We want to sell a flat 15 cm school ruler that also draws circles. Primary schools and parents keep asking for it: the children lose their compasses, and teachers don't want sharp points in class. It should rule and measure like any ruler, lying flat on the paper, and draw circles with an ordinary wooden pencil. That means 7 to 8 mm thick, 2 mm core, sharpened to a cone of about 20 degrees. A child may set the radius by number or pick it off a drawing, so any value from 20 to 125 mm has to work, and the circle should come out within 1 mm of the setting. The child holds the centre with a fingertip, 10 N at most, and it mustn't wander.

It lives in a pencil case, so keep it within 200 x 35 x 8 mm and under 15 g, with nothing that can come off and get lost. Once set, the radius must survive a 5 N pull from the drawing hand. Children overdo everything, so whatever they adjust should take three times normal finger effort, in either direction.

Plan on 200,000 a year. I need it at 40 cents or less leaving the factory, tooling included. We're an ordinary plastics stationery maker: extrusion, injection moulding, a toolroom, sheet punching, pad printing, hot stamping, ultrasonic and hot-plate welding, and a packing line. We can also buy in screws, springs, turned parts, die castings and rubber pieces from the usual suppliers.

## Design

**What a circle asks of a ruler**

The ruler needs a centre that stands still, a pencil guide at a known distance from it, and a lock. If the centre lies in line with the zero tick, the scale reads the radius directly.

The loads are small: 10 N down on the centre and 5 N along the ruler at the guide. I take 0.05 N m as a child's normal twist on a small knob, so the abuse case is 0.15 N m, tightening or loosening.

**Any radius, so a slot**

A row of pencil holes would be one moulding with nothing to lock. But 20 to 125 mm in 1 mm steps is 106 holes, each with its own thin core pin in the mould, and a length picked off a drawing still falls between two of them. A carriage in a slot gives every value.

The carriage could hold by friction alone. Then it resists 5 N all the time, and the child has to push harder than that to set it, so it sticks and jumps past the mark. A screw clamp slides freely when open and holds when closed.

**Fitting the carriage into a flat strip**

The ruler is 170 x 29 x 3.5 mm. Its slot is 140 x 10 mm, with a rebate 1.7 mm deep along each side underneath. The slider's flange is 1.5 mm thick and runs in the rebates 0.2 mm above the paper, so the ruler still lies flat. That leaves rails 1.8 mm thick to clamp on. A 2.5 mm ruler with the same rebates would leave only 0.8 mm.

The flange is 15.8 mm wide in a 16 mm track. A skid 18 mm long on each side guides it, and the skids' ends are the stops. The carriage travels from 14 to 140.5 mm radius. At 14 mm the nut is still 1 mm clear of the pivot button.

**A clamp with the pencil through its middle**

The pencil guide and the screw share one axis. The pointer has a hollow threaded stem that is joined to the slider below, and an 18 mm thumb nut runs on it. Tightening the nut squeezes both rails between nut and flange.

The thread is M9 x 1.25. Where the funnel is widest inside the stem, 0.85 mm of wall remains under the thread; an M8 would leave 0.35 mm. The lead angle is under 3 degrees, so the thread locks itself.

- **Holding:** with a friction of 0.25, thread and face take about 1.4 and 1.8 mm of lever. The clamp is 50 N mm / 3.2 mm = 16 N, and two faces hold 2 x 0.25 x 16 = 8 N.
- **Abuse:** with a friction of 0.2 the lever falls to 2.6 mm, and 150 / 2.6 gives about 60 N.

A quarter turn lifts the nut 0.3 mm. After 0.5 mm it meets the pointer, which keeps it from being lost.

**Keeping the pencil on the radius**

The funnel narrows from 6.4 mm at the mouth to a 1.1 mm hole that ends 0.2 mm above the paper. No face on the way down is flatter than 45 degrees, so the point slides on to the hole. A sharp point is about 0.6 mm across at the hole's upper end and floats 0.26 mm either way. A point worn to 0.9 mm still passes if the pencil is held upright.

The pointer's tip reaches 15.3 mm from the axis and dips over the ticks.

**A centre without a spike**

A second pencil through a hole at zero would be cheapest, but the child then needs two pencils and marks the centre. I use a clear spool instead: a button above, and a foot with a sleeve below. The child sights the centre mark through a 1.6 mm hole.

The ruler turns on the 6.3 mm sleeve in a 6.5 mm hole. The spool has 0.4 mm of float, so the finger's force goes through the sleeve into the paper and doesn't brake the ruler. Twelve blunt points, 0.4 mm across, grip the paper at 10 N / (12 x 0.126 mm²) = 6.6 MPa.

**Materials and processes at 200,000 a year**

An aluminium ruler of this shape is out on mass: its 9.4 cm³ would weigh 25 g, against 10 g in ABS. An extruded plastic strip would still need its slot, pivot hole and ticks made afterwards. A straight-pull mould makes all of them in one shot, with rebates and recess open downward and 1 degree of draft on the main walls. ABS takes the flexing of the rails better than brittle polystyrene.

- **Slider and pointer:** ABS, so that they weld to each other. The slider's mould pulls straight. The pointer's needs two slides for its thread.
- **Thumb nut:** acetal, which runs well on ABS. Its thread covers only 330 degrees, so the mould opens straight and needs no unscrewing core.
- **Button and foot:** polycarbonate, clear and tough. They are welded, because a press fit would leave the sleeve under lasting tension, and polycarbonate cracks that way.

Nothing is bought in.

**The weld that carries the clamp**

The pointer ends in a 6 mm square spigot, and the slider's socket is 5.6 mm. The 0.2 mm lap on each side melts under ultrasound over a height of about 1.1 mm and a girth of 20 mm, so 60 N gives 60 / 22 = 2.7 MPa in shear. The square keeps the pointer aimed at the scale. The stem seats on the slider's neck, which sets the height. The neck stays 0.3 mm below the rails' top, so the nut always bears on the rails.

**Order of assembly**

1. Put the foot through the ruler from below, set the button in from above and weld.
2. Put the slider into the slot from below.
3. Run the nut right up the pointer's stem.
4. Set the pointer into the slider, tip toward the scale, and weld.
5. Run the nut down, then check swing, travel and lock.

**Check against the brief**

- **Size:** met against 200 x 35 x 8 mm. It is 170 x 29 mm and 7.1 mm thick, counting the foot when it hangs down 0.3 mm off the paper.
- **Mass:** met, about 11 g against 15 g.
- **Measuring, and setting by number:** met. With ticks in three lengths alone, a child would have to count up to 12 centimetres to set a radius. So the centimetres from 0 to 15 are moulded into the bevel beside their ticks, about 2.3 mm high, in the same shot.
- **Ordinary pencil:** met for a sharp point. One worn past 0.9 mm no longer reaches the paper.
- **Radius range:** met, 14 to 140.5 mm against 20 to 125 mm.
- **Within 1 mm:** not shown. Read from straight above with a sharp pencil, pencil float with a 15 degree lean is 0.37 mm, pivot play 0.1 mm and pointer twist in the track 0.2 mm, together 0.7 mm. A view slanted by 15 degrees adds 1.2 x tan 15° = 0.3 mm, and the scatter of the scale's shrinkage has yet to be added.
- **5 N pull:** met by calculation at 8 N. The friction is assumed and needs a test.
- **Centre under 10 N:** to be tested on real paper. The 5 N pull asks for a grip of 5 / 10 = 0.5, more than smooth plastic gives on paper. If the points don't bite, they must get narrower.
- **Three times finger effort:** to be tested. Tightening is easy on the weld, at 2.7 MPa against some 20 MPa for ABS in shear. Forcing the nut open at mid slot spreads the rails: I estimate 1.6 mm of opening against 2.6 mm of flange lap a side, with the slot's corners locally near the yield of ABS. Their 0.3 mm radius must grow before release. The end stops' strength is still to be worked out.
- **Flat on the paper, no sharp point, nothing to lose:** met, if the rails hold the flange when forced. The foot rides up into its recess, and the nut is captive. The pointer's tip is only 0.5 mm wide, but it stays 2.2 mm inside the ruler's edge.
- **40 cents:** not costed, which has to be done before tooling. Six mouldings with no bought parts, the straight-pull nut and the one-shot ruler serve it.

Two more weak spots stay open. The pointer's tip stands 1.2 mm above the scale, so a slanted view misreads it; the tip must sit lower. A sharp pencil pushed outward and then inward can shift the line by 0.9 mm, pivot play included; the pencil hole must narrow as far as worn points allow.

design.py (build123d, millimetres) builds the pieces and their assembly, and ends with product, the parts list, where each made piece names the folder of its shop programs. Its other words: bodies: what moves as one, the first standing still; joins: how the copies of a body hold; joints: a tree, each at 0 in the pose drawn; after: joints that move first; holds_by: the pair that keeps a setting, or hand, or load; stops: copies that meet at the end of a range; order: each copy with the way it comes from, and how far; show: about six seconds of the product at work; carries: the load of its use; yearly: how many are made in a year; spec: the ratings, loads, sizes and flows of such a product; lead: screwed in along its way.

FILE: design.py
"""Ruler compass, 15 cm: a slotted ruler that swings about a finger pivot, with a pencil guide locked by a thumb nut."""
from math import asin, atan2, degrees, radians, tan

from build123d import *


# All mouldings
DRAFT = 1  # seats, pin holes and walls under 3 high may go without
PLAY = 0.25  # in the thread and round the button's pin
GUIDE_PLAY = 0.2  # in pivot and track, which place the pencil
ROOT_R, LEAD_IN = 0.3, 0.3  # inside corners, and chamfers of pins and sockets

# Ruler
RULER_L, RULER_W, RULER_T = 170, 29, 3.5
BEFORE_ZERO = 9
MIDDLE_X = RULER_L / 2 - BEFORE_ZERO
SCALE_Y = 17.5  # from the slot's centre line to the graduated edge
BEVEL_W, EDGE_T = 6, 1
CORNER_R, EDGE_R = 0.6, 0.4
SLOT_L, SLOT_W = 140, 10
TRACK_W, REBATE_W, REBATE_H = 16, 4, 1.7  # two rebates sink the slider and form its track
PIVOT_D = 6.5
RECESS_D = 9.5  # sinks the pivot's foot
SCALE_L = 150
TICK_W, TICK_DEPTH = 0.3, 0.3
TICK_L = {1: 3, 5: 3.7, 10: 5}  # millimetres, half centimetres, centimetres
NUMERAL_SIZE, NUMERAL_X, NUMERAL_Y = 3.2, 1.4, -5  # beside the centimetre's tick, where the pointer on that tick leaves it in view

# Pivot
HEAD_D, HEAD_T, HEAD_R = 8, 1.3, 0.3
DISH_D, DISH_DEPTH, DISH_R = 6.6, 0.3, 0.2
SIGHT_D = 1.6
HEAD_Z = RULER_T + 0.3  # under a finger the head stays clear of the ruler
FOOT_D, FOOT_TOP = 8.5, REBATE_H - 0.1
SOLE_Z, FLOOR_Z = 0.3, 1.6  # the foot's underside and socket floor, above the paper
PIN_D, PIN_Z = 4, FLOOR_Z + 0.2  # the pin's end leaves room for the melt
DIRECTOR_D, DIRECTOR_W = 2.5, 0.6  # energy director of the ultrasonic weld, a ridge of 60 degrees
GRIPS, GRIP_CIRCLE, GRIP_D, GRIP_TIP_D = 12, 6.5, 1, 0.4  # blunt points that bite the paper

# Thread M9 x 1.25, right-handed, with flat roots in place of rounded ones
THREAD_D, MINOR_D, PITCH, FLANK = 9, 7.75, 1.25, 30
CREST_W, THREAD_CHAMFER = 0.25, 0.5
NUT_THREAD_ARC = 330  # under one turn, so the nut leaves its mould straight
THREAD_PHASE = 180  # the groove runs out on the side away from the pointer's root

# Thumb nut
NUT_D, NUT_ROOT_D, NUT_T, NUT_R = 18, 15, 1.8, 0.2
TEETH, TOOTH_R, TOOTH_ARC = 20, 0.45, 110
NUT_LIFT = 0.5  # from the rails until it meets the pointer

# Pointer
HUB_D, POINTER_T, POINTER_R = 10.4, 1, 0.2
POINTER_Z = RULER_T + NUT_T + NUT_LIFT
POINTER_L, TIP_R, TIP_Z = 15.3, 0.25, 3.1
DIP_Y, DIP_R, DIP_ANGLE = 9.8, 3, 36
FUNNEL_D = 6.4
LEDGE_D, LEDGE_Z = 3.8, 2.5
THROAT_D, THROAT_Z = 3.2, 2.1  # the ledge slopes down to it, so a pencil's point slides on
SEAM_D, SEAM_Z = 2.6, 1.5  # where the pointer ends and the slider's cone takes over

# Ultrasonic shear weld of pointer and slider, which carries the clamp force
SPIGOT_W, SPIGOT_R = 6, 1.3  # square, so it keys the pointer to the scale; its corners pass through the nut
PILOT_W, PILOT_L = 0.4, 0.6  # taper that centres and squares it before welding
WELD_LAP = 0.2  # interference a side, which melts all round the spigot
SOCKET_Z = 1.1  # the room under the spigot traps the melt
DAM_D, DAM_Z = 3.9, SEAM_Z - 0.1  # keeps the melt out of the pencil hole

# Slider
FLANGE_L, FLANGE_W, FLANGE_Z, SLIDER_R = 10.5, TRACK_W - GUIDE_PLAY, 0.2, 0.8
SKID_L, SKID_W, SKID_R = 18, 2.4, 1.5  # long enough not to twist between the springy rails
SKID_X, SKID_Y = 1, (FLANGE_W - SKID_W) / 2  # shifted toward the ends that bear when the nut is forced open
NECK_W, NECK_Z = 9, RULER_T - 0.3  # the stem seats on it; lower than the rails, so the nut bears on them
PENCIL_D, PENCIL_Z = 1.1, 0.5  # a sharpened point is 0.6 across at this height, a worn one 1

# Movement
RADIUS = 24.5
RADIUS_MIN, RADIUS_MAX = 14, 140.5  # the skids meet the rebates' ends; the nut stays clear of the button
REBATE_L, REBATE_X = RADIUS_MAX - RADIUS_MIN + SKID_L, (RADIUS_MIN + RADIUS_MAX) / 2
NUT_LOOSE, NUT_TURN = 90, 360 * NUT_LIFT / PITCH

UPWARD = (Align.CENTER, Align.CENTER, Align.MIN)


def inside_corners(edges):
    """The level ones, where a wall stands on a floor."""
    return edges.filter_by(Plane.XY).filter_by(Edge.is_interior)


def thread_ridge(arc, play=0):
    """The nut's thread over an arc, its middle on +X at z = 0. With play it is the stem's groove; the upper flanks bear."""
    rise = PITCH * arc / 360
    inner, outer = (MINOR_D - play) / 2, (THREAD_D + PLAY - play) / 2
    crest, base = (CREST_W / 2 + (r - MINOR_D / 2) * tan(radians(FLANK)) for r in (inner, outer))
    with BuildPart() as ridge:
        with BuildLine():
            Helix(PITCH, rise, THREAD_D / 2)
        with BuildSketch(Plane.XZ):
            Polygon((inner, crest), (inner, -crest - play / 2), (outer, -base - play / 2), (outer, base), align=None)
        sweep(is_frenet=True)
    return Location((0, 0, -rise / 2), -arc / 2) * ridge.part


def make_ruler():
    """The origin is on the pivot's axis, in line with the zero tick."""
    slope = degrees(atan2(RULER_T - EDGE_T, BEVEL_W))
    bevel = Plane(Location((0, SCALE_Y, EDGE_T), (-slope, 0, 0)))
    with BuildPart() as ruler:
        with BuildSketch():
            with Locations((MIDDLE_X, SCALE_Y - RULER_W / 2)):
                RectangleRounded(RULER_L, RULER_W, CORNER_R)
        extrude(amount=RULER_T, taper=DRAFT)
        split(bisect_by=bevel, keep=Keep.BOTTOM)
        # Slot
        with BuildSketch():
            with Locations((MIDDLE_X, 0)):
                RectangleRounded(SLOT_L, SLOT_W, ROOT_R)
        extrude(amount=RULER_T, taper=DRAFT, mode=Mode.SUBTRACT)
        # Rounded upper edges, all but the bevel's crest
        top, slant = ruler.faces().sort_by(Axis.Z)[-1].edges(), ruler.faces().filter_by(bevel).edges()
        fillet((top - slant) + (slant - top), EDGE_R)
        # Rebates, which run on past the slot's ends
        with BuildPart(mode=Mode.SUBTRACT) as rebates:
            with BuildSketch():
                with Locations((REBATE_X, 0)), PolarLocations(0, 2), Locations((SKID_X, (TRACK_W - REBATE_W) / 2)):
                    RectangleRounded(REBATE_L, REBATE_W, CORNER_R)
            extrude(amount=REBATE_H, taper=DRAFT)
            fillet(rebates.edges().group_by(Axis.Z)[-1], ROOT_R)
        # Pivot hole, recessed from below
        with Locations(-Plane.XY):
            CounterBoreHole(PIVOT_D / 2, RECESS_D / 2, REBATE_H)
        roof = ruler.faces().filter_by(Axis.Z).sort_by(Axis.X)[0]
        fillet(roof.edges(), EDGE_R)
        # Ticks and numerals
        with BuildSketch(bevel):
            for step, length in TICK_L.items():
                with GridLocations(step, 0, SCALE_L // step + 1, 1, align=Align.MIN):
                    Rectangle(TICK_W, length, align=(Align.CENTER, Align.MAX))
            for centimetre in range(SCALE_L // 10 + 1):
                with Locations((10 * centimetre + NUMERAL_X, NUMERAL_Y)):
                    Text(str(centimetre), NUMERAL_SIZE, align=(Align.MIN, Align.CENTER))
        extrude(amount=TICK_DEPTH, dir=(0, 0, -1), mode=Mode.SUBTRACT)
    return ruler.part


def make_pivot_button():
    """The origin is under the head."""
    with BuildPart() as button:
        with BuildSketch():
            Circle(HEAD_D / 2)
        extrude(amount=HEAD_T, taper=DRAFT)
        fillet(button.edges().sort_by(Axis.Z)[-1], HEAD_R)
        # Pin
        with BuildSketch():
            Circle((PIN_D - PLAY) / 2)
        extrude(amount=PIN_Z - HEAD_Z)
        fillet(inside_corners(button.edges()), ROOT_R)
        chamfer(button.edges().sort_by(Axis.Z)[0], LEAD_IN)
        # Finger dish and sighting hole
        with Locations((0, 0, HEAD_T)):
            CounterBoreHole(SIGHT_D / 2, DISH_D / 2, DISH_DEPTH)
        fillet(inside_corners(button.edges(Select.LAST)), DISH_R)
    return button.part


def make_pivot_foot():
    """Lower collar, and the sleeve that the ruler turns on. The origin is on the paper."""
    with BuildPart() as foot:
        with BuildSketch(-Plane.XY.offset(FOOT_TOP)):
            Circle(FOOT_D / 2)
        extrude(amount=FOOT_TOP - SOLE_Z, taper=DRAFT)
        with BuildSketch(Plane.XY.offset(FOOT_TOP)):
            Circle((PIVOT_D - GUIDE_PLAY) / 2)
        extrude(amount=HEAD_Z - FOOT_TOP)
        # Socket for the button, and sighting hole
        with Locations((0, 0, HEAD_Z)):
            CounterBoreHole(SIGHT_D / 2, PIN_D / 2, HEAD_Z - FLOOR_Z)
        fillet(inside_corners(foot.edges()), ROOT_R)
        chamfer(foot.edges().group_by(Axis.Z)[-1].sort_by(SortBy.RADIUS)[0], LEAD_IN)
        # Energy director, as moulded: its tip melts into the button's pin
        with BuildSketch(Plane.XZ):
            with Locations((DIRECTOR_D / 2, FLOOR_Z)):
                Triangle(a=DIRECTOR_W, b=DIRECTOR_W, c=DIRECTOR_W, align=(Align.CENTER, Align.MIN))
        revolve(axis=Axis.Z)
        # Grip points
        with PolarLocations(GRIP_CIRCLE / 2, GRIPS):
            Cone(GRIP_TIP_D / 2, GRIP_D / 2, SOLE_Z, align=UPWARD)
    return foot.part


def make_slider():
    """It fits either way round. The origin is on the paper, under the pencil hole."""
    with BuildPart() as slider:
        # Flange, drawn out into a skid under each rail
        with BuildSketch(Plane.XY.offset(FLANGE_Z)) as flange:
            Rectangle(FLANGE_L, FLANGE_W)
            with PolarLocations(0, 2), Locations((SKID_X, SKID_Y)):
                RectangleRounded(SKID_L, SKID_W, SLIDER_R)
            fillet(flange.vertices().sort_by_distance((0, 0, 0))[:4], SKID_R)
        extrude(amount=REBATE_H - FLANGE_Z, dir=(0, 0, 1))
        draft(slider.faces().filter_by(Axis.Z, reverse=True), Plane.XY.offset(FLANGE_Z), DRAFT)
        chamfer(slider.edges().group_by(Axis.Z)[-1], LEAD_IN)
        # Neck between the rails
        with BuildSketch(Plane.XY.offset(REBATE_H)):
            RectangleRounded(NECK_W, NECK_W, SLIDER_R)
        extrude(amount=NECK_Z - REBATE_H, taper=DRAFT)
        # Socket for the pointer
        with BuildSketch(Plane.XY.offset(SOCKET_Z)):
            RectangleRounded(SPIGOT_W, SPIGOT_W, SPIGOT_R)
            offset(amount=-WELD_LAP)
        extrude(amount=NECK_Z - SOCKET_Z, mode=Mode.SUBTRACT)
        fillet(inside_corners(slider.edges()), ROOT_R)
        chamfer(slider.faces().sort_by(Axis.Z)[-1].inner_wires().edges(), LEAD_IN)
        # Dam, and the pencil hole with its cone of 90 degrees
        with Locations((0, 0, SOCKET_Z)):
            Cylinder(DAM_D / 2, DAM_Z - SOCKET_Z, align=UPWARD)
        with Locations((0, 0, DAM_Z)):
            CounterSinkHole(PENCIL_D / 2, PENCIL_D / 2 + DAM_Z - PENCIL_Z, counter_sink_angle=90)
    return slider.part


def make_thumb_nut():
    """The origin is on the clamping face."""
    with BuildSketch() as tooth:
        with BuildLine():
            tip = CenterArc((NUT_D / 2 - TOOTH_R, 0), TOOTH_R, -TOOTH_ARC / 2, TOOTH_ARC)
            spoke = PolarLine((0, 0), NUT_ROOT_D / 2, 180 / TEETH)
            flank = TangentArc(tip @ 1, spoke @ 1, tangent=tip % 1)
            mirror([spoke, flank], Plane.XZ)
        make_face()
    with BuildPart() as nut:
        with BuildSketch() as wheel:
            with PolarLocations(0, TEETH):
                add(tooth.sketch)
            fillet(wheel.vertices().sort_by_distance((0, 0, 0))[:TEETH], NUT_R)
        extrude(amount=NUT_T, dir=(0, 0, 1))
        fillet(nut.edges().group_by(Axis.Z)[-1], NUT_R)
        # Thread, flush with both faces
        Hole(THREAD_D / 2)
        with Locations((0, 0, NUT_T / 2)):
            add(thread_ridge(NUT_THREAD_ARC))
        Cylinder(NUT_D, NUT_T, align=UPWARD, mode=Mode.INTERSECT)
    return nut.part


def pointer_underside(reach):
    """Side view of the teardrop's underside: level over the nut, then dipping toward the ticks."""
    with BuildLine() as line:
        level = Line((-reach, POINTER_Z), (DIP_Y, POINTER_Z))
        dip = JernArc(level @ 1, level % 1, DIP_R, -DIP_ANGLE)
        PolarLine(dip @ 1, reach, -DIP_ANGLE)
    return line.wire()


def make_pointer():
    """Teardrop, threaded stem and pencil funnel in one. The origin is on the paper."""
    top = POINTER_Z + POINTER_T
    lean = degrees(asin((HUB_D / 2 - TIP_R) / (POINTER_L - TIP_R)))
    with BuildPart() as pointer:
        # Teardrop, from its side view and its plan
        with BuildSketch(Plane.YZ):
            with BuildLine():
                offset(pointer_underside(POINTER_L), POINTER_T, side=Side.LEFT)
            make_face()
        extrude(amount=HUB_D, both=True)
        with BuildSketch(Plane.XY.offset(TIP_Z)):
            with BuildLine():
                hub = CenterArc((0, 0), HUB_D / 2, 180 - lean, 180 + 2 * lean)
                tip = CenterArc((0, POINTER_L - TIP_R), TIP_R, lean, 180 - 2 * lean)
                Line(hub @ 1, tip @ 0)
                Line(tip @ 1, hub @ 0)
            make_face()
        extrude(amount=top, mode=Mode.INTERSECT)
        upper = pointer.faces().filter_by(lambda face: face.normal_at().Z > 0.5)
        sides = pointer.faces().filter_by(lambda face: abs(face.normal_at().Z) < 0.5)
        fillet(upper.edges() & sides.edges(), POINTER_R)
        # Threaded stem
        with BuildPart() as stem:
            with Locations((0, 0, NECK_Z)):
                Cylinder((THREAD_D - PLAY) / 2, POINTER_Z - NECK_Z, align=UPWARD)
            chamfer(stem.edges().sort_by(Axis.Z)[0], THREAD_CHAMFER)
            for turn in range(-1, 3):
                with Locations(Location((0, 0, RULER_T + NUT_T / 2 + turn * PITCH), THREAD_PHASE)):
                    add(thread_ridge(360, PLAY), mode=Mode.SUBTRACT)
        # Spigot
        with BuildSketch(Plane.XY.offset(SEAM_Z)):
            RectangleRounded(SPIGOT_W, SPIGOT_W, SPIGOT_R)
        extrude(amount=NECK_Z - SEAM_Z)
        end = pointer.faces().sort_by(Axis.Z)[0]
        chamfer(end.edges(), PILOT_W, PILOT_L, reference=end)
        # Funnel, with a rounded lip
        with BuildSketch(Plane.XZ):
            Polygon((0, SEAM_Z), (SEAM_D / 2, SEAM_Z), (THROAT_D / 2, THROAT_Z), (LEDGE_D / 2, LEDGE_Z), (FUNNEL_D / 2, top), (0, top), align=None)
        revolve(axis=Axis.Z, mode=Mode.SUBTRACT)
        fillet(pointer.faces().sort_by(Axis.Z)[-1].inner_wires().edges(), POINTER_R)
    return pointer.part


if __name__ == "__main__":
    assembly = Compound(children=[
        Location((0, 0, 0)) * make_ruler(),  # Ruler-1
        Location((0, 0, 0)) * make_pivot_foot(),  # Pivot foot-1
        Location((0, 0, HEAD_Z)) * make_pivot_button(),  # Pivot button-1
        Location((RADIUS, 0, 0)) * make_slider(),  # Slider-1
        Location((RADIUS, 0, RULER_T), THREAD_PHASE) * make_thumb_nut(),  # Thumb nut-1
        Location((RADIUS, 0, 0)) * make_pointer(),  # Pointer-1
    ])

product = {
    "name": "Ruler compass, 15 cm",
    "yearly": 200000,
    "pieces": {
        "Ruler": {"folder": "ruler", "material": "ABS", "finish": "#cf989e plastic"},
        "Pivot foot": {"folder": "pivot_foot", "material": "PC", "finish": "clear"},
        "Pivot button": {"folder": "pivot_button", "material": "PC", "finish": "clear"},
        "Slider": {"folder": "slider", "material": "ABS", "finish": "#9c9a9b plastic"},
        "Thumb nut": {"folder": "thumb_nut", "material": "acetal (POM)", "finish": "white plastic"},
        "Pointer": {"folder": "pointer", "material": "ABS", "finish": "#9c9a9b plastic"},
    },
    "bodies": {
        "pivot": ["Pivot foot-1", "Pivot button-1"],  # stands still under the user's finger
        "ruler": ["Ruler-1"],
        "carriage": ["Slider-1", "Pointer-1"],
        "nut": ["Thumb nut-1"],
    },
    # Both welds are ultrasonic and run down to a shoulder; ridge and lap are drawn unmelted
    "joins": [["Pivot button-1", "Pivot foot-1", "weld"], ["Pointer-1", "Slider-1", "weld"]],
    "joints": [
        # The ruler also floats 0.4 along the pivot, between foot and head
        {"name": "swing", "type": "hinge", "on": "pivot", "moves": "ruler", "at": [0, 0, RULER_T], "axis": [0, 0, 1]},
        # The nut squeezes both rails against the slider's flange
        {"name": "radius", "type": "slide", "on": "ruler", "moves": "carriage", "at": [RADIUS, 0, REBATE_H], "axis": [1, 0, 0],
         "range": [RADIUS_MIN - RADIUS, RADIUS_MAX - RADIUS], "after": {"lock": NUT_LOOSE}, "holds_by": ["Thumb nut-1", "Ruler-1"]},
        {"name": "lock", "type": "screw", "on": "carriage", "moves": "nut", "at": [RADIUS, 0, RULER_T], "axis": [0, 0, 1],
         "pitch": PITCH, "range": [0, NUT_TURN]},
    ],
    "stops": [
        {"joint": "radius", "at": RADIUS_MIN - RADIUS, "between": ["Slider-1", "Ruler-1"]},
        {"joint": "radius", "at": RADIUS_MAX - RADIUS, "between": ["Slider-1", "Ruler-1"]},
        {"joint": "lock", "at": 0, "between": ["Thumb nut-1", "Ruler-1"]},
        {"joint": "lock", "at": NUT_TURN, "between": ["Thumb nut-1", "Pointer-1"]},
    ],
    "order": [
        {"put": ["Ruler-1"]},
        {"put": ["Pivot foot-1"], "from": [0, 0, -1], "travel": 10},
        {"put": ["Pivot button-1"], "from": [0, 0, 1], "travel": 10},
        {"put": ["Slider-1"], "from": [0, 0, -1], "travel": 10},
        {"group": "guide", "steps": [
            {"put": ["Pointer-1"]},
            # The nut is run right up for welding, and only then down onto the rails
            {"put": ["Thumb nut-1"], "from": [0, 0, -1], "travel": 4 * PITCH, "lead": PITCH, "at": [RADIUS, 0, RULER_T]},
        ]},
        {"put": ["@guide"], "from": [0, 0, 1], "travel": 10},
    ],
    "show": [
        {"move": {"lock": NUT_LOOSE}, "seconds": 0.7},
        {"move": {"radius": 100 - RADIUS}, "seconds": 1.6},
        {"move": {"lock": 0}, "seconds": 0.7},
        {"move": {"swing": 360}, "seconds": 3},
    ],
    "carries": [{"on": ["Pivot button-1"], "newtons": 10}],  # the finger that holds the centre
    "spec": {
        "size": [RULER_L, RULER_W, None],
        "grams": 11,
        "work": [{"drive": "radius", "by": "finger", "out": "radius", "travel": 125}],
        # Proof torque, three times the usual tightening, and a push along the slot on the locked carriage
        "loads": [{"joint": "lock", "newton_metres": 0.15}, {"joint": "radius", "newtons": 5}],
    },
}
